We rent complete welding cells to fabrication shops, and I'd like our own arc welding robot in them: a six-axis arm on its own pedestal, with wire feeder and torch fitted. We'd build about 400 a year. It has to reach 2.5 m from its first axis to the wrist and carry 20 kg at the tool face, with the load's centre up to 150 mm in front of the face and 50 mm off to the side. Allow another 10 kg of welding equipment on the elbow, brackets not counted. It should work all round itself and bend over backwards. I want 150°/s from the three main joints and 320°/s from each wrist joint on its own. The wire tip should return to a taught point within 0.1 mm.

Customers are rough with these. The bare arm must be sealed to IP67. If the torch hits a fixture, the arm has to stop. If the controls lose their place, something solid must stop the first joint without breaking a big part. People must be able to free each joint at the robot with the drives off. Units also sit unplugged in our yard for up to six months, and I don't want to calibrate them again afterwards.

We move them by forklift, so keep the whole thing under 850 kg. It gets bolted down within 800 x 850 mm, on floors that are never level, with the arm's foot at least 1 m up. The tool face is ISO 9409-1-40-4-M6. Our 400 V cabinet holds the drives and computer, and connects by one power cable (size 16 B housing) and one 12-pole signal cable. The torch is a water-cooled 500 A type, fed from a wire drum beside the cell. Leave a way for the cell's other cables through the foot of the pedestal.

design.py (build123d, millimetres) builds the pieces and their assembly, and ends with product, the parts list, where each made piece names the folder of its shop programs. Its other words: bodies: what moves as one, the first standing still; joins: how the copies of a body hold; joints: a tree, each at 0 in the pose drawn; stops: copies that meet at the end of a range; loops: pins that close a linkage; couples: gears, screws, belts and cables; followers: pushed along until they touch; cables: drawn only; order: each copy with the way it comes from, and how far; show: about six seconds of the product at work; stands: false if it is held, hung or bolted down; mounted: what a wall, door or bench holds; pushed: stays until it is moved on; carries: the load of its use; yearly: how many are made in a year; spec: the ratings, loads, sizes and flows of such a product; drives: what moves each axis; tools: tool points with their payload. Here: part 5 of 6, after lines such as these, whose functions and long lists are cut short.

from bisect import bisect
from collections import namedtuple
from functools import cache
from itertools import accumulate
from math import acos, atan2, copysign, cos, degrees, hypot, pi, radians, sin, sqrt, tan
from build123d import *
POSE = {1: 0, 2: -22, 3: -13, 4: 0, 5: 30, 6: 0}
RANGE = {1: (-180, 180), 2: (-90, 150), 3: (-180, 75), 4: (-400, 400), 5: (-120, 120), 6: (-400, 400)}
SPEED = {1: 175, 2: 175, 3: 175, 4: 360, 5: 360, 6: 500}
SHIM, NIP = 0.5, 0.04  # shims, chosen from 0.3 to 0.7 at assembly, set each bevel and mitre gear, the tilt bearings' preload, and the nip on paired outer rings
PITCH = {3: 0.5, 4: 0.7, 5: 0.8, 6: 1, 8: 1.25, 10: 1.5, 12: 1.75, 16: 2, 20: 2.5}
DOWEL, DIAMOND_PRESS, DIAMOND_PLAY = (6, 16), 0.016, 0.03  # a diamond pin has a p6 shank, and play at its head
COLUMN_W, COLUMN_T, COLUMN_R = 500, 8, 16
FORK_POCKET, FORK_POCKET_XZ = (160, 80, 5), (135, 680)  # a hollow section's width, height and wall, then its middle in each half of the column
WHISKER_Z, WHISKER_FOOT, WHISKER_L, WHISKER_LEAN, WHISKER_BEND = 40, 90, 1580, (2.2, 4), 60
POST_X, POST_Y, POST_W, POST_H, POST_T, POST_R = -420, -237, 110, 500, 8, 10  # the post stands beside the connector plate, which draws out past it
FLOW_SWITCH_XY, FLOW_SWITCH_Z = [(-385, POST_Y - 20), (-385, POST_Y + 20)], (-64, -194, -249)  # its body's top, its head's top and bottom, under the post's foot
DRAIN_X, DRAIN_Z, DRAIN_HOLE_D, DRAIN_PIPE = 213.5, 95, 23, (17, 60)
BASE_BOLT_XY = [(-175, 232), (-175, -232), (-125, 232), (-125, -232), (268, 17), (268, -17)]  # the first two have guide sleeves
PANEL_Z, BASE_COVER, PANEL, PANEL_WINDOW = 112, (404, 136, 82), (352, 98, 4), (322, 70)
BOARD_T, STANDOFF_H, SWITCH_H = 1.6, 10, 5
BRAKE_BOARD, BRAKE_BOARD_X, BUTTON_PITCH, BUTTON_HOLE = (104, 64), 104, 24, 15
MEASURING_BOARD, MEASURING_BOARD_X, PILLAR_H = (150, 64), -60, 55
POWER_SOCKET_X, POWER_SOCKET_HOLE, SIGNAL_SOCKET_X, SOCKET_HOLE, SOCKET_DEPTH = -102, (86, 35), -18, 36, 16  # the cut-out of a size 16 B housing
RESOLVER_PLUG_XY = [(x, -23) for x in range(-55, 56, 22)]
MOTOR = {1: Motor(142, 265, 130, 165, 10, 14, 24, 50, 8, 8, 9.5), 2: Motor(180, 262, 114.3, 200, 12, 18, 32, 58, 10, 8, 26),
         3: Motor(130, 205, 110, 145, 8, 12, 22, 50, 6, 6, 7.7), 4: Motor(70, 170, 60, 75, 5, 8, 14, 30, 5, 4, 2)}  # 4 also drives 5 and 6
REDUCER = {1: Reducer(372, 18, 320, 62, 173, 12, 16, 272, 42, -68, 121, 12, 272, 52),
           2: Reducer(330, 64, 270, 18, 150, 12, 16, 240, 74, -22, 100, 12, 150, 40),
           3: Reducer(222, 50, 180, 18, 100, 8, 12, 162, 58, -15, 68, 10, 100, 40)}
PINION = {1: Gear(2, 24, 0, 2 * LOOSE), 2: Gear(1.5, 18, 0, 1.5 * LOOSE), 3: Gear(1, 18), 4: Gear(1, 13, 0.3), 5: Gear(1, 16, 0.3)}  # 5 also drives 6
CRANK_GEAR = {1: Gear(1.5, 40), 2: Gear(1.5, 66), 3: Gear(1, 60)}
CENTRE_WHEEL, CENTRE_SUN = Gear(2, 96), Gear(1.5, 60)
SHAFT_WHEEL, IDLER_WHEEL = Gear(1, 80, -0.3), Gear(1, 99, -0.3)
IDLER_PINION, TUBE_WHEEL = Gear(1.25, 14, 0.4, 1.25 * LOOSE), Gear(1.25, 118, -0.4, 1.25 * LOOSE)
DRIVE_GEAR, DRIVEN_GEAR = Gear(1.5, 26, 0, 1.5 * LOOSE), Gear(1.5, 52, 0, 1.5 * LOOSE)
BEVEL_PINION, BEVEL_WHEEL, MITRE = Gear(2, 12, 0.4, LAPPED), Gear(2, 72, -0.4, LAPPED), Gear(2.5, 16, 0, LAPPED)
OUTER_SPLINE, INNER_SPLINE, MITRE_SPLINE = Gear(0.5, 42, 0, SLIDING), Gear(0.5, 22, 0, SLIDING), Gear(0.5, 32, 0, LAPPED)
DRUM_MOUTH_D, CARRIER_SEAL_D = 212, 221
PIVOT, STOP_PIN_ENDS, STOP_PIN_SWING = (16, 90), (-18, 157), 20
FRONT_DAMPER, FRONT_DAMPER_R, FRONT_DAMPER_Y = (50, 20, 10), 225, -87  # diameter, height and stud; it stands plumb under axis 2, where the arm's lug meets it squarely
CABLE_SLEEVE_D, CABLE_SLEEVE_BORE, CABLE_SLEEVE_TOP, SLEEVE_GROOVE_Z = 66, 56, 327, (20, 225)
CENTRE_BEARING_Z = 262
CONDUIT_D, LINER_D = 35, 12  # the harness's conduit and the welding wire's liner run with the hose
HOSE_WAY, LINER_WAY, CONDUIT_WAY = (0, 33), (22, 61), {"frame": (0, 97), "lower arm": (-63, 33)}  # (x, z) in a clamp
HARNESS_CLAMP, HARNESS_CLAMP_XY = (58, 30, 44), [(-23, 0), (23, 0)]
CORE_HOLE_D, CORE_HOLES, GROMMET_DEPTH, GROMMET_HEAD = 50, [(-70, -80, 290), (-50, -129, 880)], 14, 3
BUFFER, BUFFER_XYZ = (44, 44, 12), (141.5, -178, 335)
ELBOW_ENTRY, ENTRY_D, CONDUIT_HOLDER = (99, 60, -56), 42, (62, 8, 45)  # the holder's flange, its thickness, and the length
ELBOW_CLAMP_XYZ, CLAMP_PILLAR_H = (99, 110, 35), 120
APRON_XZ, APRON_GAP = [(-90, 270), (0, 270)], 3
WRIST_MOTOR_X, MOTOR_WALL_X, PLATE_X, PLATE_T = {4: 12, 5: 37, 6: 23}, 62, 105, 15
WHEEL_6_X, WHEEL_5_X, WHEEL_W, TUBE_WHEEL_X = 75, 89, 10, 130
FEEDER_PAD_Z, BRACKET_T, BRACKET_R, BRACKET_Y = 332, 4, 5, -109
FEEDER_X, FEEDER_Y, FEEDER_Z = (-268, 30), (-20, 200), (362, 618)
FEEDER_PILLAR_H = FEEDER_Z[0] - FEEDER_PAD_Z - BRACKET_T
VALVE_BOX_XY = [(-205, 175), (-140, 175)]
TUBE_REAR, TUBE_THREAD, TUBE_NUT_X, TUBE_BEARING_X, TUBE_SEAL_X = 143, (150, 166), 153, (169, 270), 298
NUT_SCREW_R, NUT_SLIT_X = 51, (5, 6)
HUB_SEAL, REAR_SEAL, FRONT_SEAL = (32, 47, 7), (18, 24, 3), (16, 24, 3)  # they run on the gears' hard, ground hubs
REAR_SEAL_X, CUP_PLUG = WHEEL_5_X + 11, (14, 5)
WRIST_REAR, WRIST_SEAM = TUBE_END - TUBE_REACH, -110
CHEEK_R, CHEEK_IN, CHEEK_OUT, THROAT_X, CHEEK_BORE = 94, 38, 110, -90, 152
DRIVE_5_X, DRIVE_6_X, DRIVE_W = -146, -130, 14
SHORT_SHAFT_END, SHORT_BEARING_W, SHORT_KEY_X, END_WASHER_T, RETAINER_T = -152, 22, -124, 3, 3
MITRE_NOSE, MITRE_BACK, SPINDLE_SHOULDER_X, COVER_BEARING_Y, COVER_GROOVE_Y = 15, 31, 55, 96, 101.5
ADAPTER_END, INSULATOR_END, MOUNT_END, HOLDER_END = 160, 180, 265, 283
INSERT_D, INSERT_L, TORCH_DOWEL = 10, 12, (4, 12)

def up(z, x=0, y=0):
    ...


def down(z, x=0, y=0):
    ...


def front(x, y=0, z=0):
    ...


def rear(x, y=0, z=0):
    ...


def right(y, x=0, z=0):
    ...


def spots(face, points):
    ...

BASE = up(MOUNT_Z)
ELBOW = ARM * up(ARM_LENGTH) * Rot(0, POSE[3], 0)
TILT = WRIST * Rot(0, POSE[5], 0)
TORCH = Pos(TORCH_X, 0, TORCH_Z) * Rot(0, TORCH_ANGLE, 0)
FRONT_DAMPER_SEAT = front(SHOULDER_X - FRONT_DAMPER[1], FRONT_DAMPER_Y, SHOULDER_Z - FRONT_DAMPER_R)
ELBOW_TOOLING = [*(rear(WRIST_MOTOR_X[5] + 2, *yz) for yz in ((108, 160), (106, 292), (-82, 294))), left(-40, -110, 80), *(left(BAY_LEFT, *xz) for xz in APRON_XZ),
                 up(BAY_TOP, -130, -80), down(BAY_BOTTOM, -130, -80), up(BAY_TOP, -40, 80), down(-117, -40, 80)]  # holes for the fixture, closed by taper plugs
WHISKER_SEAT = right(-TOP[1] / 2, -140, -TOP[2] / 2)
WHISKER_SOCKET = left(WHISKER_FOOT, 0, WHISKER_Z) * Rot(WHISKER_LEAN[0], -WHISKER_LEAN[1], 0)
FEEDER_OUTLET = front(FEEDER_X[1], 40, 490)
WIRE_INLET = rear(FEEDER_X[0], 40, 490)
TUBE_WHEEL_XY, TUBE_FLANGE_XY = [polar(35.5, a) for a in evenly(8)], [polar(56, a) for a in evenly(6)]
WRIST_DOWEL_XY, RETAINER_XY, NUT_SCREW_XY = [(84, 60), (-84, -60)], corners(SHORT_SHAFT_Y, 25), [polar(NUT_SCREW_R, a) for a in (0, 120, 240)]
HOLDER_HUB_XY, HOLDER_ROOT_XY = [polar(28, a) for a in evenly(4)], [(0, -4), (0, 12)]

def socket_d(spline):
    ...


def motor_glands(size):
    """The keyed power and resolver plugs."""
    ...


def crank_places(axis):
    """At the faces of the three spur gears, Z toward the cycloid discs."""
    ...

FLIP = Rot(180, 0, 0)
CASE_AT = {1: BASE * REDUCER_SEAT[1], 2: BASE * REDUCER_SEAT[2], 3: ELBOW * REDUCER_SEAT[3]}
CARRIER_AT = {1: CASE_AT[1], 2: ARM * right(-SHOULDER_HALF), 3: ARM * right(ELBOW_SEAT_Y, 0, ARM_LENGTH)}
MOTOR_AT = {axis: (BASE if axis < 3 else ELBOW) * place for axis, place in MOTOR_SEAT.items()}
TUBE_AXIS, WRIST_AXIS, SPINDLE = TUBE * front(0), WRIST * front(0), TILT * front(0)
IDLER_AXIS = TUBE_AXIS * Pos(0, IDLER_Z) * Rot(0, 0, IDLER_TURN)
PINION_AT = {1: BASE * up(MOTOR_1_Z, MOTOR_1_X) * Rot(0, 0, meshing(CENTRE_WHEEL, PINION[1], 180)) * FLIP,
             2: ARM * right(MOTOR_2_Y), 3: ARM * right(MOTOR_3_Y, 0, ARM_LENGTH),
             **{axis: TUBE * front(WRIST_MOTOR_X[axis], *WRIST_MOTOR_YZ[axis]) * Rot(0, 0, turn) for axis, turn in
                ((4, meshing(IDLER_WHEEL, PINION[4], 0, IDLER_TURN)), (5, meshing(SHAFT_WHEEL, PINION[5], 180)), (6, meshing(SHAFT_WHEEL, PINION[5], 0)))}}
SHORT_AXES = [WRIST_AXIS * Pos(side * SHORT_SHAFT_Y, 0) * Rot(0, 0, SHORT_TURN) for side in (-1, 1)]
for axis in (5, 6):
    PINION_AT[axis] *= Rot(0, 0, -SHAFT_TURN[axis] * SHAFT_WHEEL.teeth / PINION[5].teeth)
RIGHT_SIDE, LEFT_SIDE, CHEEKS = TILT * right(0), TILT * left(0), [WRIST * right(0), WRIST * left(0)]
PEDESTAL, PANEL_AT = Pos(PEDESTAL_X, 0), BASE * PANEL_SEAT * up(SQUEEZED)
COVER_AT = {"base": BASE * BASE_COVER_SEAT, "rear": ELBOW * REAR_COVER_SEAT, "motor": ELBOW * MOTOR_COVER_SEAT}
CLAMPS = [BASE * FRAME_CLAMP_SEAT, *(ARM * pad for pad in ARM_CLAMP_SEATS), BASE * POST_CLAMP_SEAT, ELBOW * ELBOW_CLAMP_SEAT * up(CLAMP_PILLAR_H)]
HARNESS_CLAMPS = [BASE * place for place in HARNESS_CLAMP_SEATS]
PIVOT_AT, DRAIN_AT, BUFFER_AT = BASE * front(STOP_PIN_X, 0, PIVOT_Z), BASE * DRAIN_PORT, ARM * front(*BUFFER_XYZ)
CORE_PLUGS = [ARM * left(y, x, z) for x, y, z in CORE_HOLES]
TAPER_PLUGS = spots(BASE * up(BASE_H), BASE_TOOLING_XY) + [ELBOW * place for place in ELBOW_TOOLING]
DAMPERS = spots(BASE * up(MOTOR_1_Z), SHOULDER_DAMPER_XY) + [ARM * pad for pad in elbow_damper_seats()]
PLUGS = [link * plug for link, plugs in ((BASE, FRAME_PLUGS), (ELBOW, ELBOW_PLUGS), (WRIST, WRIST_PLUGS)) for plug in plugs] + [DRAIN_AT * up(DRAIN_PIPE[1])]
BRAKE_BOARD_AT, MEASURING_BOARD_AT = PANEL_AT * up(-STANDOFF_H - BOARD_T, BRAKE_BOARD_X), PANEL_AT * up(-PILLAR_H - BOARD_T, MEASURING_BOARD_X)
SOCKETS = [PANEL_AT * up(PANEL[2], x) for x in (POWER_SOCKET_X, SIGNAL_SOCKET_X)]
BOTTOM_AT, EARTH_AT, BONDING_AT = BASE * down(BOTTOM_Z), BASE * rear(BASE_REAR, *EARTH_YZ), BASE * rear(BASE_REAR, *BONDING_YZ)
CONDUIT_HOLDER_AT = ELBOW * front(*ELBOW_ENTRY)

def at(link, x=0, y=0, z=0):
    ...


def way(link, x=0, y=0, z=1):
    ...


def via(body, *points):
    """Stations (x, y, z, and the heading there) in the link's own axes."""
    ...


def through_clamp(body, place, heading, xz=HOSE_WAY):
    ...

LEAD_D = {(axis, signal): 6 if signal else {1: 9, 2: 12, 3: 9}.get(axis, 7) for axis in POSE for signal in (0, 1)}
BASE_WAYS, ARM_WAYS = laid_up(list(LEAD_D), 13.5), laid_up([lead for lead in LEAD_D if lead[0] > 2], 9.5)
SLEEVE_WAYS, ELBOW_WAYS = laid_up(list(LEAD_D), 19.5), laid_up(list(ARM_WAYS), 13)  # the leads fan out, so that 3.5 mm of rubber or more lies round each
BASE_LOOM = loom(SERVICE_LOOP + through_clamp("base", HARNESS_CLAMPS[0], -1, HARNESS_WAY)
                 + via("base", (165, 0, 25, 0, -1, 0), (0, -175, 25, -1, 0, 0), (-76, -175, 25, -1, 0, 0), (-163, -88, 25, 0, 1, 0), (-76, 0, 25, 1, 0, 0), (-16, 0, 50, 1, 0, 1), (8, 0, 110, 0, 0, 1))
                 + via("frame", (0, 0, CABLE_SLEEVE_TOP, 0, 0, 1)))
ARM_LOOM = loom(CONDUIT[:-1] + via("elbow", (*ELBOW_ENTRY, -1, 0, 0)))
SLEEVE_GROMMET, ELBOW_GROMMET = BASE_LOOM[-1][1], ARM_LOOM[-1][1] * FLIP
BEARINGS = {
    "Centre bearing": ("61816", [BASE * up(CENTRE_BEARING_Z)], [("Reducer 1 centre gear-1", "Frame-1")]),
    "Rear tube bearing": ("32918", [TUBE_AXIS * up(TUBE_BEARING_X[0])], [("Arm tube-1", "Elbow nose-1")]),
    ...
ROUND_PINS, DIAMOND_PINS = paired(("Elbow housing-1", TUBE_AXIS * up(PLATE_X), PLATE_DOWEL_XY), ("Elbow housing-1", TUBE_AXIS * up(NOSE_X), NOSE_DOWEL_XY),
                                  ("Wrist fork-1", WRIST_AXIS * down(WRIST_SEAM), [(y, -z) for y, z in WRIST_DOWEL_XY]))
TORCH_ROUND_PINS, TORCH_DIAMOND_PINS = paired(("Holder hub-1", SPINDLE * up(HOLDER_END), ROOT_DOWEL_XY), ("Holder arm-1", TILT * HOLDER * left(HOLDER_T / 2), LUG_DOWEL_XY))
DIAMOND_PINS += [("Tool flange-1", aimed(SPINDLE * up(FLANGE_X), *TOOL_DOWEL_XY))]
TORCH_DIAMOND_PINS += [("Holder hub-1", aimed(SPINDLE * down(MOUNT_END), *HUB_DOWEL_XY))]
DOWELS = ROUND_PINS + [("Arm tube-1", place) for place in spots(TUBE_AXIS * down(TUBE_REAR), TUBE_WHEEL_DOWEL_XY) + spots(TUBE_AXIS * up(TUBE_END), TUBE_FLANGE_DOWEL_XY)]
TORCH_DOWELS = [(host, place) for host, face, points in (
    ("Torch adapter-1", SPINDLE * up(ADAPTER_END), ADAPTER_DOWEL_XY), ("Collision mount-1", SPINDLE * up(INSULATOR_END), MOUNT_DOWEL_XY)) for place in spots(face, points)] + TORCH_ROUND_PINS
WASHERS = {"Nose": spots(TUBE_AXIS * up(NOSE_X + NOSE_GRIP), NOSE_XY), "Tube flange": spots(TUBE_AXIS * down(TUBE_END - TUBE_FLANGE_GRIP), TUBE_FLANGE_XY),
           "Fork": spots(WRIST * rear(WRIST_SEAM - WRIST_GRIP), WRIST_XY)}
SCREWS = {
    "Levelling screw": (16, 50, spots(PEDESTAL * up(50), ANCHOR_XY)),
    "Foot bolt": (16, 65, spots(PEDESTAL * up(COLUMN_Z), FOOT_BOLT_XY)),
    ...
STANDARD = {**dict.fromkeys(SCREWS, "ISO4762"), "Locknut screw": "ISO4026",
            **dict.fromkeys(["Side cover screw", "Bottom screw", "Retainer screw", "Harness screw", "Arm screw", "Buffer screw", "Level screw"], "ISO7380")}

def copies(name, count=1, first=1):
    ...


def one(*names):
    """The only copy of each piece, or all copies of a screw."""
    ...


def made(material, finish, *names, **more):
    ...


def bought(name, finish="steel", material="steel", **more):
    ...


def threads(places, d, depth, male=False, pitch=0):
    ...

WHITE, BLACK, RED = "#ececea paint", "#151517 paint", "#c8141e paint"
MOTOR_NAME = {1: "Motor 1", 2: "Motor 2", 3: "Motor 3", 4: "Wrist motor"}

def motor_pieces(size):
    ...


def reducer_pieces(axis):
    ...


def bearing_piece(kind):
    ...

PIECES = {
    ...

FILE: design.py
    **made("alloy steel 42CrMo4", "steel", "Hollow shaft", "Central shaft", "Cross shaft", "Driven trunnion", "Hollow trunnion", "Tool flange", "End washer"),
    **made("steel C45", "steel", "Guide sleeve", "Mitre spacer", "Tilt bush"),
    **made("alloy steel 42CrMo4", "zinc steel", "Stop pin"),
    **made("acetal (POM)", "#e6dfc8 plastic", "Cable sleeve", "Guide bush"),
    **made("bakelite", "#e6dfc8 plastic", "Insulating disc"),  # cotton laminate, which doesn't creep under the screws
    **made("rubber NBR", "black rubber", "Base gasket", "Bottom gasket", "Panel gasket", "Rear gasket", "Motor gasket"),
    **made("FR4", "green", "Brake board", "Measuring board"),
    **{name: piece for size in MOTOR for name, piece in motor_pieces(size).items()},
    **{name: piece for axis in REDUCER for name, piece in reducer_pieces(axis).items()},
    **{f"{name} {part} ring": bearing_piece(kind) for name, (kind, *_) in BEARINGS.items() for part in ("inner", "outer")},
    **{name: {"bought": f"{STANDARD[name]} M{d}x{length}"} for name, (d, length, _) in SCREWS.items()},
    "Fork pocket": bought("cold-formed hollow section S235JRH %dx%dx%d" % FORK_POCKET + f", {COLUMN_W - 2 * COLUMN_T} long", BLACK, "mild steel S235"),
    "Base washer": {"bought": "ISO7089 M16"}, "Dowel": {"bought": "ISO2338 %dx%d" % DOWEL}, "Torch dowel": {"bought": "ISO2338 %dx%d" % TORCH_DOWEL},
    **{name: bought("hardened diamond locating pin with p6 shank, %dx%d" % size) for name, size in (("Diamond pin", DOWEL), ("Torch diamond pin", TORCH_DOWEL))},
    **{f"{name} washer": bought("washer ISO 7092 300 HV, 8.4x15x1.6") for name in WASHERS},
    "Threaded insert": bought(f"self-tapping steel insert M6, {INSERT_D}x{INSERT_L}",
                              threads=threads([up(INSERT_L)], 6, INSERT_L) + threads([up(INSERT_L)], INSERT_D, INSERT_L, True, -PITCH[INSERT_D])),
    "Side cover O-ring": {"bought": f"ORING {CHEEK_BORE - 4.5}x2.5"}, "Sleeve O-ring": {"bought": f"ORING {CABLE_SLEEVE_D - 4.5}x2.5"},
    "Carrier O-ring": {"bought": f"ORING {CARRIER_SEAL_D}x2"},
    "Earth washer": {"bought": "ISO7089 M8"}, "Earth lug": bought("angled ring terminal M5, 2.5 mm2", "nickel", "copper"), "Insulator washer": bought("large washer ISO 7093, 6.4x18x1.6"),
    "Tilt shim": bought(f"shim ring 65x72x{SHIM}"), "Pinion shim": bought(f"shim ring 15x21x{SHIM}"), "Cross shim": bought(f"shim ring 25x28.5x{SHIM}"),
    "Mitre shim": bought(f"shim ring 25x28.5x{SHIM}"), "Pinion nip shim": bought(f"shim ring 31x35x{SHIM}"), "Spindle nip shim": bought(f"shim ring 40x47x{SHIM}"),
    "Button cap": bought(f"push-button sealing cap for a {BUTTON_HOLE} mm hole", "black rubber", "silicone rubber"),
    "Sleeve grommet": bought(f"split sealing grommet {CABLE_SLEEVE_BORE} mm that grips 12 cables", "black rubber", "rubber NBR"),
    "Elbow grommet": bought(f"split sealing grommet {ENTRY_D} mm that grips 8 cables", "black rubber", "rubber NBR"),
    "Conduit holder": bought(f"split flange holder with locking ribs for {CONDUIT_D} mm corrugated conduit", "black plastic", "PA6-GF30"),
    "Core plug": bought(f"blind grommet {CORE_HOLE_D} mm", "#ececea rubber", "rubber NBR"), "Drain grommet": bought(f"sealing grommet {DRAIN_HOLE_D} mm", "black rubber", "rubber NBR"),
    "Taper plug": bought("taper screw plug DIN 906 M8x1, coated with sealant", "zinc steel", threads=threads([Pos()], 8, 8, True, 1)),
    "Apron spacer": bought(f"spacer 8.4x16x{APRON_GAP}", "zinc steel"),
    "Pivot pin": bought("hardened dowel with puller thread ISO 8735, %dx%d" % PIVOT), "Arm buffer": bought("rubber buffer %dx%dx%d" % BUFFER, "black rubber", "rubber NBR"),
    "Drain pipe": bought(f"extension nipple M12, {DRAIN_PIPE[1]} long", "blackened steel", threads=threads([Pos()], 12, 10, True) + threads([up(DRAIN_PIPE[1])], 12, 12)),
    "Breather": bought("filler plug M12 with relief valve on a stem", "blackened steel", "aluminium", threads=threads([Pos()], 12, 9, True)),
    "Clamp pillar": bought(f"hexagon spacer M8x{CLAMP_PILLAR_H}", "blackened steel", threads=threads([Pos()], 8, 14, True) + threads([up(CLAMP_PILLAR_H)], 8, 16)),
    "Harness clamp": bought(f"split cable cleat {CONDUIT_D} mm with two M5 brass inserts", "black plastic", "PA6", threads=threads(spots(down(0), HARNESS_CLAMP_XY), 5, 12)),
    "Hollow shaft seal": bought("shaft seal DIN 3760 %dx%dx%d" % HUB_SEAL, "black rubber", "rubber FKM"), "Cup plug": bought("cup plug DIN 443, %dx%d" % CUP_PLUG),
    "Wheel seal": bought("shaft seal G %dx%dx%d" % REAR_SEAL, "black rubber", "rubber NBR"), "Central shaft seal": bought("shaft seal G %dx%dx%d" % FRONT_SEAL, "black rubber", "rubber NBR"),
    "Idler key": bought("parallel key DIN 6885 A 6x6x16"), "Gear key": bought("parallel key DIN 6885 A 5x5x20"),
    "Locknut": bought("slit precision locknut M90x2 for three axial locking screws", threads=threads([up(16)], 90, 16, pitch=2) + threads([down(0, *xy) for xy in NUT_SCREW_XY], 6, NUT_SLIT_X[0])),
    "Tube seal": bought("shaft seal DIN 3760 115x140x12", "black rubber", "rubber FKM"),
    "Tilt seal": bought("shaft seal DIN 3760 65x80x8", "black rubber", "rubber FKM"),
    "Flange seal": bought("shaft seal DIN 3760 30x42x7", "black rubber", "rubber FKM"),
    "Bevel pinion": bought("bevel pinion on its shaft, module 2, 12 teeth, hardened, lapped with its wheel", threads=threads([up(-SHORT_SHAFT_END - 0.5)], 5, 12)),
    "Bevel wheel": bought("bevel wheel, module 2, 72 teeth, hardened and lapped"),
    "Cross mitre": bought("splined mitre gear with journal, module 2.5, 16 teeth, hardened and lapped"), "Spindle mitre": bought("splined mitre gear, module 2.5, 16 teeth, hardened and lapped"),
    "Damper": bought("polyurethane stop buffer 36x26 with M8 stud", "black rubber", "TPU", threads=threads([Pos()], 8, 14, True)),
    "Front damper": bought("polyurethane stop buffer 90 Shore A, %dx%d with M%d stud" % FRONT_DAMPER, "grey rubber", "TPU", threads=threads([Pos()], FRONT_DAMPER[2], 14, True)),
    "Oil plug": bought("magnetic screw plug M12 with O-ring", "blackened steel", threads=threads([Pos()], 12, 9, True)),
    "Short spacer": bought(f"hexagon spacer M3x{STANDOFF_H}", "brass", "brass", threads=threads([Pos()], 3, PANEL[2], True) + threads([up(STANDOFF_H)], 3, 8)),
    "Long spacer": bought(f"hexagon spacer M3x{PILLAR_H}", "brass", "brass", threads=threads([Pos()], 3, PANEL[2], True) + threads([up(PILLAR_H)], 3, 8)),
    "Feeder insulator": bought(f"stand-off insulator {FEEDER_PILLAR_H} high with two M6 brass inserts", "black plastic", "PA6-GF30", threads=threads([down(0), up(FEEDER_PILLAR_H)], 6, 12)),
    "Hose clamp": bought("hose holder for 50 and 12 mm", "black plastic", "PA6"),
    "Frame clamp": bought("stacked hose holder for 50, 35 and 12 mm", "black plastic", "PA6"), "Arm clamp": bought("twin hose holder for 50, 35 and 12 mm", "black plastic", "PA6"),
    "Power socket": bought("modular bulkhead socket size 16 B with gasket: 3 poles 690 V 40 A, 20 poles 500 V 16 A, 12 poles 250 V 10 A, and earth", "grey paint", "aluminium", grams=380),
    "Signal socket": bought("keyed flange socket, 12 poles, 60 V 5 A, with gasket", "zinc steel", grams=150),
    "Battery": bought("lithium primary battery pack 7.2 V with protection and plug", "blue plastic", "ABS", grams=60),
    "Wire feeder": bought("four-roll wire feeder 42 V 150 W", RED, "ABS", grams=6000),
    "Valve box": bought("junction box with gas and air valves 24 V 8 W, and insulated feed-throughs for welding current and water", "light grey paint", "aluminium", grams=900, threads=threads(spots(up(FEEDER_PAD_Z), VALVE_BOX_XY), 6, 12)),
    "Flow switch": bought("coolant flow monitor 24 V 2 W with switching output and cable gland", "aluminium", "aluminium", grams=1500, threads=threads([up(0, 0, y - POST_Y) for x, y in FLOW_SWITCH_XY], 6, 14)),
    "Flow switch head": bought("coolant flow monitor 24 V 2 W with switching output and cable gland", RED, "ABS", grams=300),
    "Whisker switch": bought("limit switch with whisker rod 24 V 2 A", "aluminium", "aluminium", grams=400),
    "Whisker rod": bought("limit switch with whisker rod 24 V 2 A", "white plastic", "PA6"),
    "Collision mount": bought("torch collision mount with 24 V cut-out contact", "dark grey paint", "aluminium", grams=1200, threads=threads(spots(up(MOUNT_END), HOLDER_HUB_XY), 5, 12)),
    **{f"Torch {part}": bought("water-cooled robot MIG torch 500 A", finish, "brass", grams=grams)
       for part, finish, grams in (("body", "#26262a plastic", 700), ("neck", "bronze", 300), ("nozzle", "nickel", 150))}}


def motor_case(axis):
    return [f"{MOTOR_NAME[min(axis, 4)]} {part}-{max(axis - 3, 1)}" for part in ("stator", "brake", "resolver", "cap", "O-ring")]


def motor_shaft(axis):
    """Rotor, pinion and its screw."""
    k = max(axis - 3, 1)
    return [f"{MOTOR_NAME[min(axis, 4)]} rotor-{k}", f"Pinion {axis}-1" if axis < 5 else f"Wrist pinion-{axis - 4}", f"Pinion {axis} screw-1" if axis < 4 else f"Wrist pinion screw-{k}"]


BODIES = {
    "base": one("Base", "Reducer 1 case"),
    "frame": one("Frame", "Reducer 1 carrier", "Carrier 1 screw", "Cable sleeve", "Sleeve screw", "Pivot pin", "Hose arm", "Hose arm screw", "Motor 1 screw", "Motor 2 screw",
                 "Reducer 2 case", "Reducer 2 O-ring", "Case 2 screw", "Frame clamp", "Conduit screw", "Carrier O-ring", "Sleeve grommet", "Damper", "Front damper") + ["Harness clamp-2"]
    + motor_case(1) + motor_case(2) + copies("Clamp screw", 2) + copies("Oil plug", 4) + copies("Sleeve O-ring", 2),
    "lower arm": one("Lower arm", "Reducer 2 carrier", "Carrier 2 screw", "Reducer 3 carrier", "Carrier 3 screw", "Arm screw", "Arm buffer", "Buffer screw")
    + ["Arm clamp-1", "Hose clamp-3"] + copies("Clamp screw", 4, 3) + copies("Damper", 2, 2) + copies("Core plug", 2),
    "elbow": one("Elbow housing", "Reducer 3 case", "Reducer 3 O-ring", "Case 3 screw", "Motor 3 screw", "Wrist motor screw", "Rear gasket", "Rear cover", "Rear cover screw", "Motor gasket",
                 "Motor cover", "Motor cover screw", "Bearing plate", "Plate screw", "Elbow nose", "Nose screw", "Tube seal", "Feeder bracket", "Bracket screw", "Wire feeder", "Feeder screw",
                 "Valve box", "Valve box screw", "Stand-off screw", "Elbow grommet", "Conduit holder", "Conduit holder screw", "Breather", "Apron screw")
    + ["Hose clamp-2"] + copies("Clamp pillar", 2) + copies("Clamp screw", 2, 9) + copies("Apron spacer", 2) + copies("Taper plug", len(ELBOW_TOOLING), 5)
    + [copy for axis in (3, 4, 5, 6) for copy in motor_case(axis)] + copies("Feeder insulator", 4) + copies("Oil plug", 4, 5) + copies("Dowel", 2) + copies("Diamond pin", 2) + copies("Nose washer", 8),
    "tube": one("Arm tube", "Seal ring", "Locknut", "Locknut screw", "Tube wheel", "Tube wheel screw", "Tube flange screw", "Wrist case", "Wrist fork", "Fork screw", "Bearing retainer", "Retainer screw", "Side cover screw")
    + copies("Tilt seal", 2) + copies("Side cover", 2) + copies("Side cover O-ring", 2) + copies("Oil plug", 2, 9) + copies("Dowel", 3, 3) + ["Diamond pin-3"] + copies("Hollow shaft seal", 2)
    + copies("Tube flange washer", 6) + copies("Fork washer", 4) + copies("Pinion nip shim", 2) + copies("Tilt bush", 2) + one("Level screw"),
    "tilting housing": one("Tilting housing", "Driven trunnion", "Hollow trunnion", "Bevel wheel", "Tilt wheel screw", "Trunnion screw", "Nose ring", "Nose ring screw", "Flange seal", "Spindle nip shim")
    + copies("Tilt shim", 2),
    "tool": one("Tool flange", "Spindle mitre", "Torch adapter", "Adapter screw", "Insulating disc", "Insulator screw", "Collision mount", "Mount screw", "Holder hub", "Hub screw", "Holder arm",
                "Holder screw", "Torch body", "Torch neck", "Torch nozzle", "Torch screw") + ["Mitre shim-2", "End washer-3", "Shaft end screw-3", "Diamond pin-4"]
    + copies("Insulator washer", 4) + copies("Threaded insert", 4) + copies("Torch dowel", len(TORCH_DOWELS)) + copies("Torch diamond pin", len(TORCH_DIAMOND_PINS)),
    **{f"rotor {axis}": motor_shaft(axis) for axis in POSE},
    **{f"crank {axis}{letter}": [f"Reducer {axis} crank-{k}"] for axis in REDUCER for k, letter in enumerate("abc", 1)},
    "centre gear": one("Reducer 1 centre gear"), "stop pin": one("Stop pin"), "whisker": one("Whisker rod"),
    "idler": one("Idler shaft", "Idler key", "Idler wheel"),
    "long shaft 5": one("Wheel 5", "Hollow shaft", "Wheel seal", "Guide bush"), "long shaft 6": one("Wheel 6", "Central shaft", "Cup plug"),
    "drive gear 5": one("Drive gear 5", "Central shaft seal"), "drive gear 6": ["Drive gear 6-1", "Cup plug-2"],
    **{f"short shaft {k + 4}": [f"{name}-{k}" for name in ("Bevel pinion", "Gear key", "Driven gear", "End washer", "Shaft end screw", "Pinion shim")] for k in (1, 2)},
    "cross shaft": one("Cross shaft", "Cross shim", "Cross wheel screw") + ["Bevel wheel-2", "End washer-4", "Shaft end screw-4"],
    "cross mitre": one("Cross mitre", "Mitre shim", "Mitre spacer")}

RING_SEATS = [(f"{name} {part} ring-{k}", host) for name, (_, _, hosts) in BEARINGS.items() for k, pair in enumerate(hosts, 1) for part, host in zip(("inner", "outer"), pair)]
for members in BODIES.values():
    members += [race for race, host in RING_SEATS if host in members]

JOINS = [
    *([plate, half, "weld"] for plate in one("Foot plate", "Top plate") for half in one("Column front", "Column rear")),  # MAG fillets
    ["Column front-1", "Column rear-1", "weld"], ["Hose post-1", "Post foot-1", "weld"],
    *([f"Fork pocket-{k}", half, "weld"] for k, half in enumerate(one("Column front", "Column rear"), 1)),
    *([race, host, "press"] for race, host in RING_SEATS),  # inner rings and the two tapered cups are tight; the other outer rings are a push fit, kept by the shoulders of each pair
    *([f"Dowel-{k}", host, "press"] for k, (host, _) in enumerate(DOWELS, 1)),  # m6 pins, like the seals' jackets, are drawn without their oversize
    *([f"Guide sleeve-{k}", "Top plate-1", "press"] for k in (1, 2)),
    *([f"Torch dowel-{k}", host, "press"] for k, (host, _) in enumerate(TORCH_DOWELS, 1)),
    *([f"{name}-{k}", host, "press"] for name, pins in (("Diamond pin", DIAMOND_PINS), ("Torch diamond pin", TORCH_DIAMOND_PINS)) for k, (host, _) in enumerate(pins, 1)),
    *([f"Tilt bush-{k}", "Wrist fork-1", "press"] for k in (1, 2)), *([f"Tilt seal-{k}", f"Tilt bush-{k}", "press"] for k in (1, 2)),
    ["Pivot pin-1", "Frame-1", "press"], ["Drain grommet-1", "Base-1", "press"],
    ["Hollow shaft-1", "Wheel 5-1", "press"], ["Central shaft-1", "Wheel 6-1", "press"], ["Guide bush-1", "Hollow shaft-1", "press"],
    ["Tube seal-1", "Elbow nose-1", "press"], ["Flange seal-1", "Nose ring-1", "press"], ["Seal ring-1", "Arm tube-1", "press"],
    ["Hollow shaft seal-1", "Tube wheel-1", "press"], ["Hollow shaft seal-2", "Wrist case-1", "press"], ["Central shaft seal-1", "Drive gear 5-1", "press"],
    ["Wheel seal-1", "Wheel 5-1", "press"], ["Cup plug-1", "Wheel 6-1", "press"], ["Cup plug-2", "Drive gear 6-1", "press"],
    ["Sleeve grommet-1", "Cable sleeve-1", "press"], ["Elbow grommet-1", "Elbow housing-1", "press"], *([plug, "Lower arm-1", "press"] for plug in copies("Core plug", 2)),
    *([cap, "Connector plate-1", "snap"] for cap in copies("Button cap", 6))]
# The screwed metal joints of the oil rooms (nose, tube wheel, fork, trunnions, nose ring) and the seats of seal ring and tilt bushes take anaerobic sealant, which isn't drawn


def hinge(name, on, moves, place, **more):
    return {"name": name, "type": "hinge", "on": on, "moves": moves, "at": at(place), "axis": way(place), **more}


def spins(body, on, place):
    return hinge(body, on, body, place)


def mesh(follows, drive, ratio, follower, driver, **more):
    return {"follows": follows, "drive": drive, "ratio": ratio, "between": [follower, driver], **more}


def step_up(driver, follower):
    return driver.teeth / follower.teeth


LINKS = ["base", "frame", "lower arm", "elbow", "tube", "tilting housing", "tool"]
AXES = {1: CASE_AT[1], 2: CARRIER_AT[2] * FLIP, 3: CARRIER_AT[3] * FLIP, 4: TUBE_AXIS * up(TUBE_BEARING_X[1]), 5: CHEEKS[1], 6: SPINDLE * up(MITRE_BACK)}
HELD = {axis: {"after": {f"axis {other}": 0 for other in AXES if other != axis}} for axis in (4, 5, 6)}  # while one wrist axis runs, the controller holds the rest
# The ranges are the bare arm's. Dampers back up axes 2 and 3 at both ends, and the stop pin axis 1, at 182 degrees each way. On the pedestal and with the welding equipment on,
# the controller keeps axis 2 above -77 degrees where it would lean on the hose post, under +140 over the top plate's corners and under +120 over the connector box,
# and axes 1, 4 and 6 within what the hoses allow
JOINTS = [
    *(hinge(f"axis {axis}", LINKS[axis - 1], LINKS[axis], AXES[axis], range=[end - POSE[axis] for end in RANGE[axis]], **HELD.get(axis, {})) for axis in AXES),
    *(spins(f"crank {axis}{letter}", "frame" if axis == 1 else "lower arm", CARRIER_AT[axis] * place * FLIP) for axis in REDUCER for letter, place in zip("abc", crank_places(axis))),
    spins("centre gear", "frame", BASE * up(CENTRE_BEARING_Z)),
    hinge("stop pin", "frame", "stop pin", PIVOT_AT, range=[-STOP_PIN_SWING, STOP_PIN_SWING], holds_by="load"),
    hinge("whisker", "base", "whisker", BASE * WHISKER_SEAT * WHISKER_SOCKET * front(0), range=[0, WHISKER_BEND], flexes="Whisker rod-1"),  # the arm brushes the springy rod aside as it passes
    *(spins(f"rotor {axis}", "frame" if axis < 3 else "elbow", MOTOR_AT[axis] if axis < 4 else PINION_AT[axis]) for axis in AXES),
    spins("idler", "elbow", IDLER_AXIS * up(PLATE_X)),
    *(spins(f"long shaft {axis}", "elbow", TUBE_AXIS * up(WHEEL_5_X)) for axis in (5, 6)),
    *(spins(f"drive gear {axis}", "tube", WRIST_AXIS * up(DRIVE_6_X)) for axis in (5, 6)),
    *(spins(f"short shaft {axis}", "tube", SHORT_AXES[axis - 5] * up(WRIST_SEAM)) for axis in (5, 6)),
    spins("cross shaft", "tube", LEFT_SIDE * up(COVER_BEARING_Y)),
    spins("cross mitre", "tilting housing", LEFT_SIDE * up(MITRE_BACK))]

# The cranks of axes 2 and 3 circle their pinions, which adds one turn to the motor's for each turn of the joint.
COUPLES = [
    *(mesh(f"crank {axis}{letter}", f"axis {axis}", REDUCER[axis].pins * (1 if axis == 3 else -1), f"Reducer {axis} crank-{k}", f"Reducer {axis} {'case' if axis == 3 else 'carrier'}-1", unit=True)
      for axis in REDUCER for k, letter in enumerate("abc", 1)),
    mesh("centre gear", "crank 1a", -step_up(CRANK_GEAR[1], CENTRE_SUN), "Reducer 1 centre gear-1", "Reducer 1 crank-1"),
    mesh("rotor 1", "centre gear", -step_up(CENTRE_WHEEL, PINION[1]), "Pinion 1-1", "Reducer 1 centre gear-1"),
    *(mesh(f"rotor {axis}", f"crank {axis}a", -step_up(CRANK_GEAR[axis], PINION[axis]) - 1 / REDUCER[axis].pins, f"Pinion {axis}-1", f"Reducer {axis} crank-1") for axis in (2, 3)),
    mesh("idler", "axis 4", -step_up(TUBE_WHEEL, IDLER_PINION), "Idler shaft-1", "Tube wheel-1"),
    mesh("rotor 4", "idler", -step_up(IDLER_WHEEL, PINION[4]), "Pinion 4-1", "Idler wheel-1"),
    mesh("cross mitre", "axis 6", -1, "Cross mitre-1", "Spindle mitre-1"),
    mesh("short shaft 5", "axis 5", -step_up(BEVEL_WHEEL, BEVEL_PINION), "Bevel pinion-1", "Bevel wheel-1"),
    mesh("short shaft 6", "cross shaft", step_up(BEVEL_WHEEL, BEVEL_PINION), "Bevel pinion-2", "Bevel wheel-2"),
    *(mesh(f"drive gear {axis}", f"short shaft {axis}", -step_up(DRIVEN_GEAR, DRIVE_GEAR), f"Drive gear {axis}-1", f"Driven gear-{axis - 4}") for axis in (5, 6)),
    *(mesh(f"rotor {axis}", f"long shaft {axis}", -step_up(SHAFT_WHEEL, PINION[5]), f"Wrist pinion-{axis - 4}", f"Wheel {axis}-1") for axis in (5, 6))]

LOOPS = [{"between": ["cross shaft", "cross mitre"], "at": at(LEFT_SIDE, socket_d(MITRE_SPLINE) / 2, 0, MITRE_BACK), "axis": way(LEFT_SIDE)},
         *({"between": [f"long shaft {axis}", f"drive gear {axis}"], "at": at(WRIST_AXIS, socket_d(spline) / 2, 0, x), "axis": way(WRIST_AXIS)}
           for axis, spline, x in ((5, OUTER_SPLINE, DRIVE_5_X - 10), (6, INNER_SPLINE, DRIVE_6_X)))]

WRIST_RATIO = step_up(SHAFT_WHEEL, PINION[5]) * step_up(DRIVEN_GEAR, DRIVE_GEAR) * step_up(BEVEL_WHEEL, BEVEL_PINION)
RATIO = {1: REDUCER[1].pins * step_up(CRANK_GEAR[1], CENTRE_SUN) * step_up(CENTRE_WHEEL, PINION[1]),
         **{axis: 1 + REDUCER[axis].pins * step_up(CRANK_GEAR[axis], PINION[axis]) for axis in (2, 3)},
         4: step_up(TUBE_WHEEL, IDLER_PINION) * step_up(IDLER_WHEEL, PINION[4]), 5: WRIST_RATIO, 6: WRIST_RATIO}
EFFICIENCY, OVERLOAD = 0.8, 2.2
GEAR_LIMIT = {1: 1960, 2: 3140, 3: 780, 4: 100, 5: 60, 6: 15}  # what the reducers, the tube wheel and the bevel gears bear for good, in Nm


def drive(axis):
    rated = min(GEAR_LIMIT[axis], round(MOTOR[min(axis, 4)].torque * RATIO[axis] * EFFICIENCY))
    return {"joint": f"axis {axis}", "by": [motor_case(axis)[0], motor_shaft(axis)[0]], "rated": rated, "peak": round(OVERLOAD * rated), "speed": SPEED[axis], "brake": True,
            **({"with": f"axis {axis - 1}"} if axis > 4 else {})}  # motor 6 turns with axis 4 as well as with axis 5


def put(names, place, travel):
    """They come along the Z of place; from the other side if travel is negative."""
    return {"put": [names] if isinstance(names, str) else names, "from": way(place, z=copysign(1, travel)), "travel": abs(travel)}


def drive_in(name, count=0, first=1):
    _, length, places = SCREWS[name]
    return put(copies(name, count or len(places), first), places[first - 1], length + 5)


def group(name, first, *steps):
    return {"group": name, "steps": [{"put": [first] if isinstance(first, str) else first}, *steps]}


def press_in(name, k, travel):
    return put([f"{name} inner ring-{k}", f"{name} outer ring-{k}"], BEARINGS[name][1][k - 1], travel)


def fit_motor(axis):
    (*case, seal), (rotor, gear, screw), place = motor_case(axis), motor_shaft(axis), MOTOR_AT[axis]
    return [group(f"motor {axis}", case + [rotor], put(seal, place, -70), put(gear, place, -70), put(screw, place, -70)), put(f"@motor {axis}", place, 300),
            drive_in(f"Motor {axis} screw") if axis < 4 else drive_in("Wrist motor screw", 4, 4 * axis - 15)]


def fit_reducer(axis):
    parts = one(f"Reducer {axis} case", f"Reducer {axis} carrier") + copies(f"Reducer {axis} crank", 3)
    return [group(f"reducer {axis}", parts, put(f"Reducer {axis} O-ring-1", CASE_AT[axis], -80)), put(f"@reducer {axis}", CASE_AT[axis], 130), drive_in(f"Case {axis} screw")]


def fit_cover(name):
    title = name.capitalize()
    return [put(f"{title} gasket-1", COVER_AT[name], 60), put(f"{title} cover-1", COVER_AT[name], 60), drive_in(f"{title} cover screw")]


def short_shaft_group(k):
    axis = SHORT_AXES[k - 1]
    return group(f"short shaft {k + 4}", f"Bevel pinion-{k}", put(f"Pinion shim-{k}", axis, -70), press_in("Pinion bearing", k, -70), put(f"Gear key-{k}", axis * front(0), 20))


def fit_driven_gear(k):
    return [put(f"Driven gear-{k}", WRIST_AXIS, -50), put(f"End washer-{k}", WRIST_AXIS, -10), drive_in("Shaft end screw", 1, k)]


# Each ball bearing is pressed onto its shaft by its inner ring, and then slides into its housing with the shaft. The tapered cups drop into the nose while it is at 100 C.
ORDER = [
    group("column front", "Column front-1", put("Fork pocket-1", rear(0), 220)), group("column rear", "Column rear-1", put("Fork pocket-2", front(0), 220)),
    group("pedestal", "Foot plate-1", put("@column front", BASE, 20), put("@column rear", rear(0), 20), put("Top plate-1", BASE, 20)),
    {"put": ["Sole plate-1"]}, drive_in("Levelling screw"), put(copies("Levelling pad", 4), BASE, 20), put("@pedestal", BASE, 50), drive_in("Foot bolt"), put(copies("Guide sleeve", 2), BASE, 20),
    group("centre gear", "Reducer 1 centre gear-1", press_in("Centre bearing", 1, 20)),
    group("frame", "Frame-1", put("@centre gear", BASE, -130), put("Stop pin-1", BASE, -90), put("Pivot pin-1", PIVOT_AT, 140)),
    group("cable sleeve", "Cable sleeve-1", put("Sleeve O-ring-1", BASE, 245), put("Sleeve O-ring-2", BASE, 40)),
    group("bottom plate", "Bottom plate-1", put("Harness clamp-1", BASE, 10), drive_in("Harness screw")),
    group("hose arm", "Hose arm-1", put("Harness clamp-2", HARNESS_CLAMPS[1], 10), drive_in("Conduit screw")),
    group("base", "Base-1", put(copies("Taper plug", 4), BASE, 15), put("Drain grommet-1", DRAIN_AT, 20), *fit_reducer(1), put("Drain pipe-1", DRAIN_AT, 80), put("Carrier O-ring-1", BASE, 20)),
    group("foot", "@frame", put("@base", BASE, -140), drive_in("Carrier 1 screw"), put("@cable sleeve", BASE, -340), drive_in("Sleeve screw"),  # the frame lies mouth up; grease keeps the O-ring in its groove
          put("Sleeve grommet-1", BASE, 20), put("Bottom gasket-1", BOTTOM_AT, 20), put("@bottom plate", BOTTOM_AT, 60), drive_in("Bottom screw"),
          put("Earth lug-1", BONDING_AT, 10), drive_in("Bonding screw"), put("Earth washer-1", EARTH_AT, 10), drive_in("Earth screw")),
    put("@foot", BASE, 30),
    *({"put": [f"Base {part}-{k}"], "path": [[0, 0, 60], [x, y, 0]]} for k, (x, y) in enumerate(BASE_BOLT_XY, 1) for part in ("washer", "bolt")),
    *fit_motor(1), put("Damper-1", BASE, 20), put("Front damper-1", FRONT_DAMPER_SEAT, 20), put("@hose arm", BASE, 20), drive_in("Hose arm screw"), *fit_reducer(2), *fit_motor(2),
    put("Lower arm-1", CARRIER_AT[2], 80), drive_in("Carrier 2 screw"), put(copies("Damper", 2, 2), DAMPERS[1], 40), put(copies("Core plug", 2), CORE_PLUGS[0], 20),
    drive_in("Arm screw"), put("Arm buffer-1", BUFFER_AT, 10), drive_in("Buffer screw"),
    group("idler", "Idler shaft-1", put("Idler key-1", IDLER_AXIS * front(0), 15), put("Idler wheel-1", TUBE_AXIS, -45), press_in("Gear bearing", 1, -20), press_in("Idler bearing", 1, 50)),
    group("long shaft 6", "Wheel 6-1", press_in("Gear bearing", 2, -20), press_in("Slim bearing", 1, 25), put("Central shaft-1", TUBE_AXIS, 40), put("Cup plug-1", TUBE_AXIS, -35)),
    group("long shafts", "Wheel 5-1", press_in("Hub bearing", 1, 50), put("Hollow shaft-1", TUBE_AXIS, 45), put("Wheel seal-1", TUBE_AXIS, -20),
          put("@long shaft 6", TUBE_AXIS, -1030), put("Guide bush-1", TUBE_AXIS, 45)),  # the anvil bears on the wheels' own faces
    group("tube", "Arm tube-1", put("Seal ring-1", TUBE_AXIS, -180)), group("tube wheel", "Tube wheel-1", put("Hollow shaft seal-1", TUBE_AXIS, 20)),
    group("nose", "Elbow nose-1", put("Rear tube bearing outer ring-1", TUBE_AXIS, -50), press_in("Front tube bearing", 1, 50), put("Tube seal-1", TUBE_AXIS, 20), put("@tube", TUBE_AXIS, 180),
          put("Rear tube bearing inner ring-1", TUBE_AXIS, -60), put("Locknut-1", TUBE_AXIS, -35), drive_in("Locknut screw"), put("Dowel-4", TUBE_AXIS, -15), put("Dowel-5", TUBE_AXIS, 15),
          put("@tube wheel", TUBE_AXIS, -25), drive_in("Tube wheel screw")),
    group("upper arm", "Elbow housing-1", *(put(f"Taper plug-{k}", place, 15) for k, place in enumerate(TAPER_PLUGS[4:], 5)),
          put(copies("Dowel", 2) + copies("Diamond pin", 2), TUBE_AXIS, 60), put("@idler", TUBE_AXIS, 110),
          put("@long shafts", TUBE_AXIS, 110), put("Bearing plate-1", TUBE_AXIS, 1010), drive_in("Plate screw"), put("@nose", TUBE_AXIS, 990),
          put(copies("Nose washer", 8), TUBE_AXIS, 40), drive_in("Nose screw"), *fit_motor(5), *fit_motor(6), *fit_motor(4), *fit_reducer(3), *fit_motor(3),
          put("Elbow grommet-1", ELBOW_GROMMET, 20), put("Conduit holder-1", CONDUIT_HOLDER_AT, 10), drive_in("Conduit holder screw")),
    put("@upper arm", CARRIER_AT[3], -80), drive_in("Carrier 3 screw"), short_shaft_group(1), short_shaft_group(2),
    group("cross mitre", "Cross mitre-1", put("Mitre shim-1", LEFT_SIDE, 25), press_in("Mitre bearing", 1, 25)), group("spindle mitre", "Spindle mitre-1", put("Mitre shim-2", SPINDLE, 10)),
    group("hollow trunnion", "Hollow trunnion-1", put("Tilt shim-2", LEFT_SIDE, -35), press_in("Tilt bearing", 2, -35),
          put("@cross mitre", LEFT_SIDE, -25), put("Mitre spacer-1", LEFT_SIDE, 30), press_in("Mitre bearing", 2, 20)),
    group("driven trunnion", "Driven trunnion-1", put("Tilt shim-1", RIGHT_SIDE, -35), press_in("Tilt bearing", 1, -35)),
    group("cross shaft", "Cross shaft-1", put("Bevel wheel-2", LEFT_SIDE, 50), drive_in("Cross wheel screw"), put("Cross shim-1", LEFT_SIDE, -45), press_in("Gear bearing", 4, 20)),
    group("nose ring", "Nose ring-1", put("Flange seal-1", SPINDLE, 15)),
    group("spindle", "Tool flange-1", put("@nose ring", SPINDLE, -65), put("Spindle nip shim-1", SPINDLE, -50), press_in("Spindle bearing", 1, -50), put("@spindle mitre", SPINDLE, -25),
          put("End washer-3", SPINDLE, -10), drive_in("Shaft end screw", 1, 3)),
    group("drive gear 5", "Drive gear 5-1", put("Central shaft seal-1", WRIST_AXIS, 20), press_in("Hub bearing", 3, -40), press_in("Hub bearing", 2, -30)),
    group("drive gear 6", "Drive gear 6-1", put("Cup plug-2", WRIST_AXIS, 35), press_in("Gear bearing", 3, 20), press_in("Pilot bearing", 1, -20)),
    group("fork", "Wrist fork-1", put(["Dowel-3", "Diamond pin-3"], WRIST_AXIS, -15), put(copies("Pinion nip shim", 2), WRIST_AXIS, -30),
          put("@short shaft 5", WRIST_AXIS, -65), put("@short shaft 6", WRIST_AXIS, -65),
          put("Bearing retainer-1", WRIST_AXIS, -50), drive_in("Retainer screw"), put("@drive gear 6", WRIST_AXIS, -60), *fit_driven_gear(2), *fit_driven_gear(1),
          put("Tilt bush-1", CHEEKS[0], 80), put("Tilt bush-2", CHEEKS[1], 80),
          put("Tilt seal-1", CHEEKS[0], 80), put("Tilt seal-2", CHEEKS[1], 80), put("Tilting housing-1", WRIST_AXIS, 190),
          put("@hollow trunnion", LEFT_SIDE, 105), drive_in("Trunnion screw"),
          put("@cross shaft", LEFT_SIDE, 100), put("End washer-4", RIGHT_SIDE, 135), put("Shaft end screw-4", RIGHT_SIDE, 140),
          put("@driven trunnion", RIGHT_SIDE, 85), put("Bevel wheel-1", RIGHT_SIDE, 50), drive_in("Tilt wheel screw"),
          put("@spindle", SPINDLE, 100), drive_in("Nose ring screw"),
          group("right cover", "Side cover-1", put("Side cover O-ring-1", CHEEKS[0], -15)), put("@right cover", CHEEKS[0], 20), drive_in("Side cover screw", 6),
          group("left cover", "Side cover-2", put("Side cover O-ring-2", CHEEKS[1], -15)), put("@left cover", CHEEKS[1], 20), drive_in("Side cover screw", 6, 7)),
    group("wrist", "Wrist case-1", put("Hollow shaft seal-2", WRIST_AXIS, 70), put("@drive gear 5", WRIST_AXIS, 80),
          put("@fork", WRIST_AXIS, 60),  # the case stands on its flange, and the anvil reaches through it to the hub of drive gear 5
          put(copies("Fork washer", 4), WRIST_AXIS, -40), drive_in("Fork screw"), drive_in("Level screw", 2), drive_in("Level screw", 2, 3)),
    put("@wrist", WRIST_AXIS, 130),
    *({"put": [f"Tube flange {part}-{k}"], "path": [way(TUBE_AXIS, z=-45), way(TUBE_AXIS, x, -y, 0)]} for k, (x, y) in enumerate(TUBE_FLANGE_XY, 1) for part in ("washer", "screw")),
    *(put(f"Oil plug-{k}", place, 15) for k, place in enumerate(PLUGS, 1)), put("Breather-1", ELBOW, 15),
    *fit_cover("rear"), *fit_cover("motor"), *fit_cover("base"),
    group("panel", "Connector plate-1", put(copies("Button cap", 6), PANEL_AT, 10), put("Button guard-1", PANEL_AT, 10), drive_in("Guard screw"),
          put(one("Power socket", "Signal socket"), PANEL_AT, 25), drive_in("Socket screw"),
          put(copies("Short spacer", 4) + copies("Long spacer", 4), PANEL_AT, -10), put(one("Battery", "Brake board", "Measuring board"), PANEL_AT, -60), drive_in("Board screw")),
    put("Panel gasket-1", PANEL_AT, 10), put("@panel", PANEL_AT, 75), drive_in("Panel screw"),
    group("post", "Post foot-1", put("Hose post-1", BASE, 20), put(one("Flow switch", "Flow switch head"), BASE, -20), drive_in("Flow switch screw")), put("@post", BASE, -20), drive_in("Post screw"),
    put(one("Whisker switch", "Whisker rod"), WHISKER_SEAT, 20), drive_in("Whisker screw"), put(copies("Clamp pillar", 2), CLAMPS[4], 20),
    *(step for k, clamp in enumerate(["Frame clamp-1", "Hose clamp-3", "Arm clamp-1"] + copies("Hose clamp", 2)) for step in (put(clamp, CLAMPS[k], 20), drive_in("Clamp screw", 2, 2 * k + 1))),
    group("bracket", "Feeder bracket-1", put("Valve box-1", ELBOW, -20), drive_in("Valve box screw"), put(copies("Feeder insulator", 4), ELBOW, 15), drive_in("Stand-off screw")),
    put(copies("Apron spacer", 2), ELBOW * right(0), 10), put("@bracket", ELBOW, 170), drive_in("Bracket screw"), drive_in("Apron screw"), put("Wire feeder-1", ELBOW, 20),
    put(one("Feeder screw"), ELBOW, FEEDER_Z[1] - FEEDER_Z[0] + 20),
    group("insulator", "Insulating disc-1", put(copies("Threaded insert", 4), SPINDLE, 15)), group("mount", "Collision mount-1", put("Torch dowel-2", SPINDLE, -15)),
    put("Diamond pin-4", SPINDLE, 15), put("Torch adapter-1", SPINDLE, 25), drive_in("Adapter screw"), put("Torch dowel-1", SPINDLE, 15), put("@insulator", SPINDLE, 15),
    put(copies("Insulator washer", 4), SPINDLE, 15), drive_in("Insulator screw"), put("@mount", SPINDLE, 15), drive_in("Mount screw"),
    group("holder", "Holder hub-1", put("Torch diamond pin-3", SPINDLE, -15), put(["Torch dowel-3", "Torch diamond pin-1"], SPINDLE, 15), put("Holder arm-1", SPINDLE, 15), drive_in("Holder screw"),
          put(["Torch dowel-4", "Torch diamond pin-2"], LEFT_SIDE, 15)),
    put("@holder", SPINDLE, 15), drive_in("Hub screw"),
    put(one("Torch body", "Torch neck", "Torch nozzle"), LEFT_SIDE, 50), drive_in("Torch screw")]


# ================================================================ cables and hoses
def leaves(body, place):
    return [[body, at(place), way(place)]]


def enters(body, place):
    return [[body, at(place), way(place, z=-1)]]


def lane(sections, xy):
    """One cable's way in a loom."""
    return [[body, at(place, *xy), way(place)] for body, place in sections]


def cable(d, *stations, finish="black rubber"):
    return {"d": d, "finish": finish, "through": [station for run in stations for station in run]}


RIBBON_Y = {lead: 29 + 9 * k for k, lead in enumerate(sorted(ARM_WAYS, key=lambda lead: at(ARM_LOOM[-1][1], *ARM_WAYS[lead])[1]))}  # side by side under motor 3


def motor_cable(axis, signal):
    """Power, earth and brake cores from the power socket, or resolver cores from the measuring board."""
    lead, k = (axis, signal), axis - 1
    if signal:
        run = leaves("base", MEASURING_BOARD_AT * down(0, *RESOLVER_PLUG_XY[k]))
    else:  # behind the sockets the jackets are off, and the loose cores take the tight bends; they are drawn as cables
        column, side = k // 2, 1 - 2 * (k % 2)
        run = leaves("base", SOCKETS[0] * down(-SOCKET_DEPTH, 13 * column - 29, 7 * side))
        run += via("base", (-318, 148, PANEL_Z + side * (6 + 9.5 * column), 1, 0, 0), (-252, 85, 86 + side * (6 + 9.5 * column), 0, -1, -0.3))  # past the board's edge
    run += lane(BASE_LOOM[:-1], BASE_WAYS[lead]) + lane(BASE_LOOM[-1:], SLEEVE_WAYS[lead])
    if axis < 3:
        x, z = 10 + 13 * signal, 392 - 14 * axis
        run += via("frame", (x, 65, z, 0.2, 1, 0.2), (x + 6, 120 + 14 * axis, z + 66, 0, axis - 1, 1.5))
        run += via("frame", (-50, 150 + 12 * signal, 545, -1, 0, 0.4) if axis == 1 else (5, 260, 500 - 24 * signal, 0, 1, 0.1))
    else:
        run += lane(ARM_LOOM[:-1], ARM_WAYS[lead]) + lane([("elbow", ELBOW_GROMMET * down(z)) for z in (GROMMET_HEAD, -GROMMET_DEPTH)], ELBOW_WAYS[lead])
        run += via("elbow", *((x, RIBBON_Y[lead], -74, -1, 0, 0) for x in (25, -32)))
    if axis == 3:
        run += via("elbow", (-122, 130, 24 * signal - 32, 0, 1, 0.2))
    if axis > 3:
        x, y = -110 + 12 * (axis - 4), 4 - 8 * signal
        run += via("elbow", (-100, RIBBON_Y[lead] - 10, -10, 0, -0.3, 1), (x, y, 125, 0, 0, 1), (x, y, 215, 0, 0, 1), (-165, y - 25, 250 + 10 * (axis - 4), -1, 0, 0))
    plug = enters("frame" if axis < 3 else "elbow", MOTOR_AT[axis] * motor_glands(min(axis, 4))[signal] * up(14))
    return cable(LEAD_D[lead], run, plug, finish="light grey plastic" if axis < 3 else "black rubber")


# The hose is a soft sleeve round loose lines of 16 mm and less. Its 675 mm across axis 2 bend to 150 mm or more from -90 to +55 degrees, where the robot welds, and to 105 mm at +150
WELDING_HOSE = (via("base", (-330, -60, -990, -0.3, 0, 1), (-350, -60, -300, -0.2, 0, 1), (-490, -110, 60, -0.1, -0.2, 1)) + through_clamp("base", CLAMPS[3], -1)
                + via("base", (-490, 20, 640, 0, 1, 0.2), (-450, 370, 660, 0.7, 0.7, 0.5), (-230, 400, 790, 1, -0.4, 0.3))
                + via("frame", (-70, 215, 680, 0.2, -0.4, -1), (-105, 215, 480, -0.5, 0, -1), (-205, 186, 394, -0.8, -0.7, -0.5), (-268, 70, 330, -0.3, -1, -0.35), (-230, -130, 280, 0.7, -1, -0.1))
                + through_clamp("frame", CLAMPS[0], -1) + via("frame", (110, -230, 255, 1, -0.55, 0), (205, -310, 575, -0.9, 0.6, 1))
                + through_clamp("lower arm", CLAMPS[1], 1) + through_clamp("lower arm", CLAMPS[2], 1) + via("lower arm", (170, -295, 1050, 0.8, 0.1, 0.6))
                + via("elbow", (330, -130, 15, 0, 1, 0.3)) + through_clamp("elbow", CLAMPS[4], -1) + via("elbow", (160, 245, 150, -0.7, 0, 0.7))
                + enters("elbow", ELBOW * front(-112, 170, FEEDER_PAD_Z - 55)))
WIRE_LINER = (via("base", (-330, -20, -990, -0.3, 0, 1), (-335, -25, -300, -0.2, 0, 1), (-468, -80, 60, -0.1, -0.2, 1)) + through_clamp("base", CLAMPS[3], -1, LINER_WAY)
              + via("base", (-467, 25, 613, 0, 1, 0.2), (-420, 360, 638, 0.7, 0.7, 0.5), (-230, 375, 760, 1, -0.4, 0.3))
              + via("frame", (-108, 215, 675, 0.2, -0.4, -1), (-140, 215, 498, -0.5, 0, -1), (-225, 186, 427, -0.8, -0.7, -0.5), (-280, 62, 366, -0.3, -1, -0.35), (-245, -143, 312, 0.7, -1, -0.1))
              + through_clamp("frame", CLAMPS[0], -1, LINER_WAY) + via("frame", (140, -290, 320, 0.95, -1, 0.75), (200, -365, 500, 0, 0.15, 1))
              + through_clamp("lower arm", CLAMPS[1], 1, LINER_WAY) + through_clamp("lower arm", CLAMPS[2], 1, LINER_WAY) + via("lower arm", (185, -325, 1033, 0.8, 0.1, 0.6))
              + via("elbow", (365, -135, 30, 0, 1, 0.3)) + through_clamp("elbow", CLAMPS[4], -1, LINER_WAY)
              + via("elbow", (130, 300, 210, -1, 0.3, 0.8), (-330, 320, 440, -1, 0, 0.2), (-470, 180, 480, 0, -1, 0.1)) + enters("elbow", ELBOW * WIRE_INLET * up(20)))
TORCH_CABLE = (leaves("elbow", ELBOW * FEEDER_OUTLET * up(30)) + via("elbow", (300, 0, 450, 1, -0.3, -0.45), (650, -110, 220, 1, -0.25, -0.45))
               + via("tube", (850, -150, 180, 1, -0.05, 0.1), (1100, -140, 270, 1, 0.15, 0.45), (1380, -40, 335, 1, 0.3, -0.2)) + enters("tool", TILT * TORCH * rear(-150)))
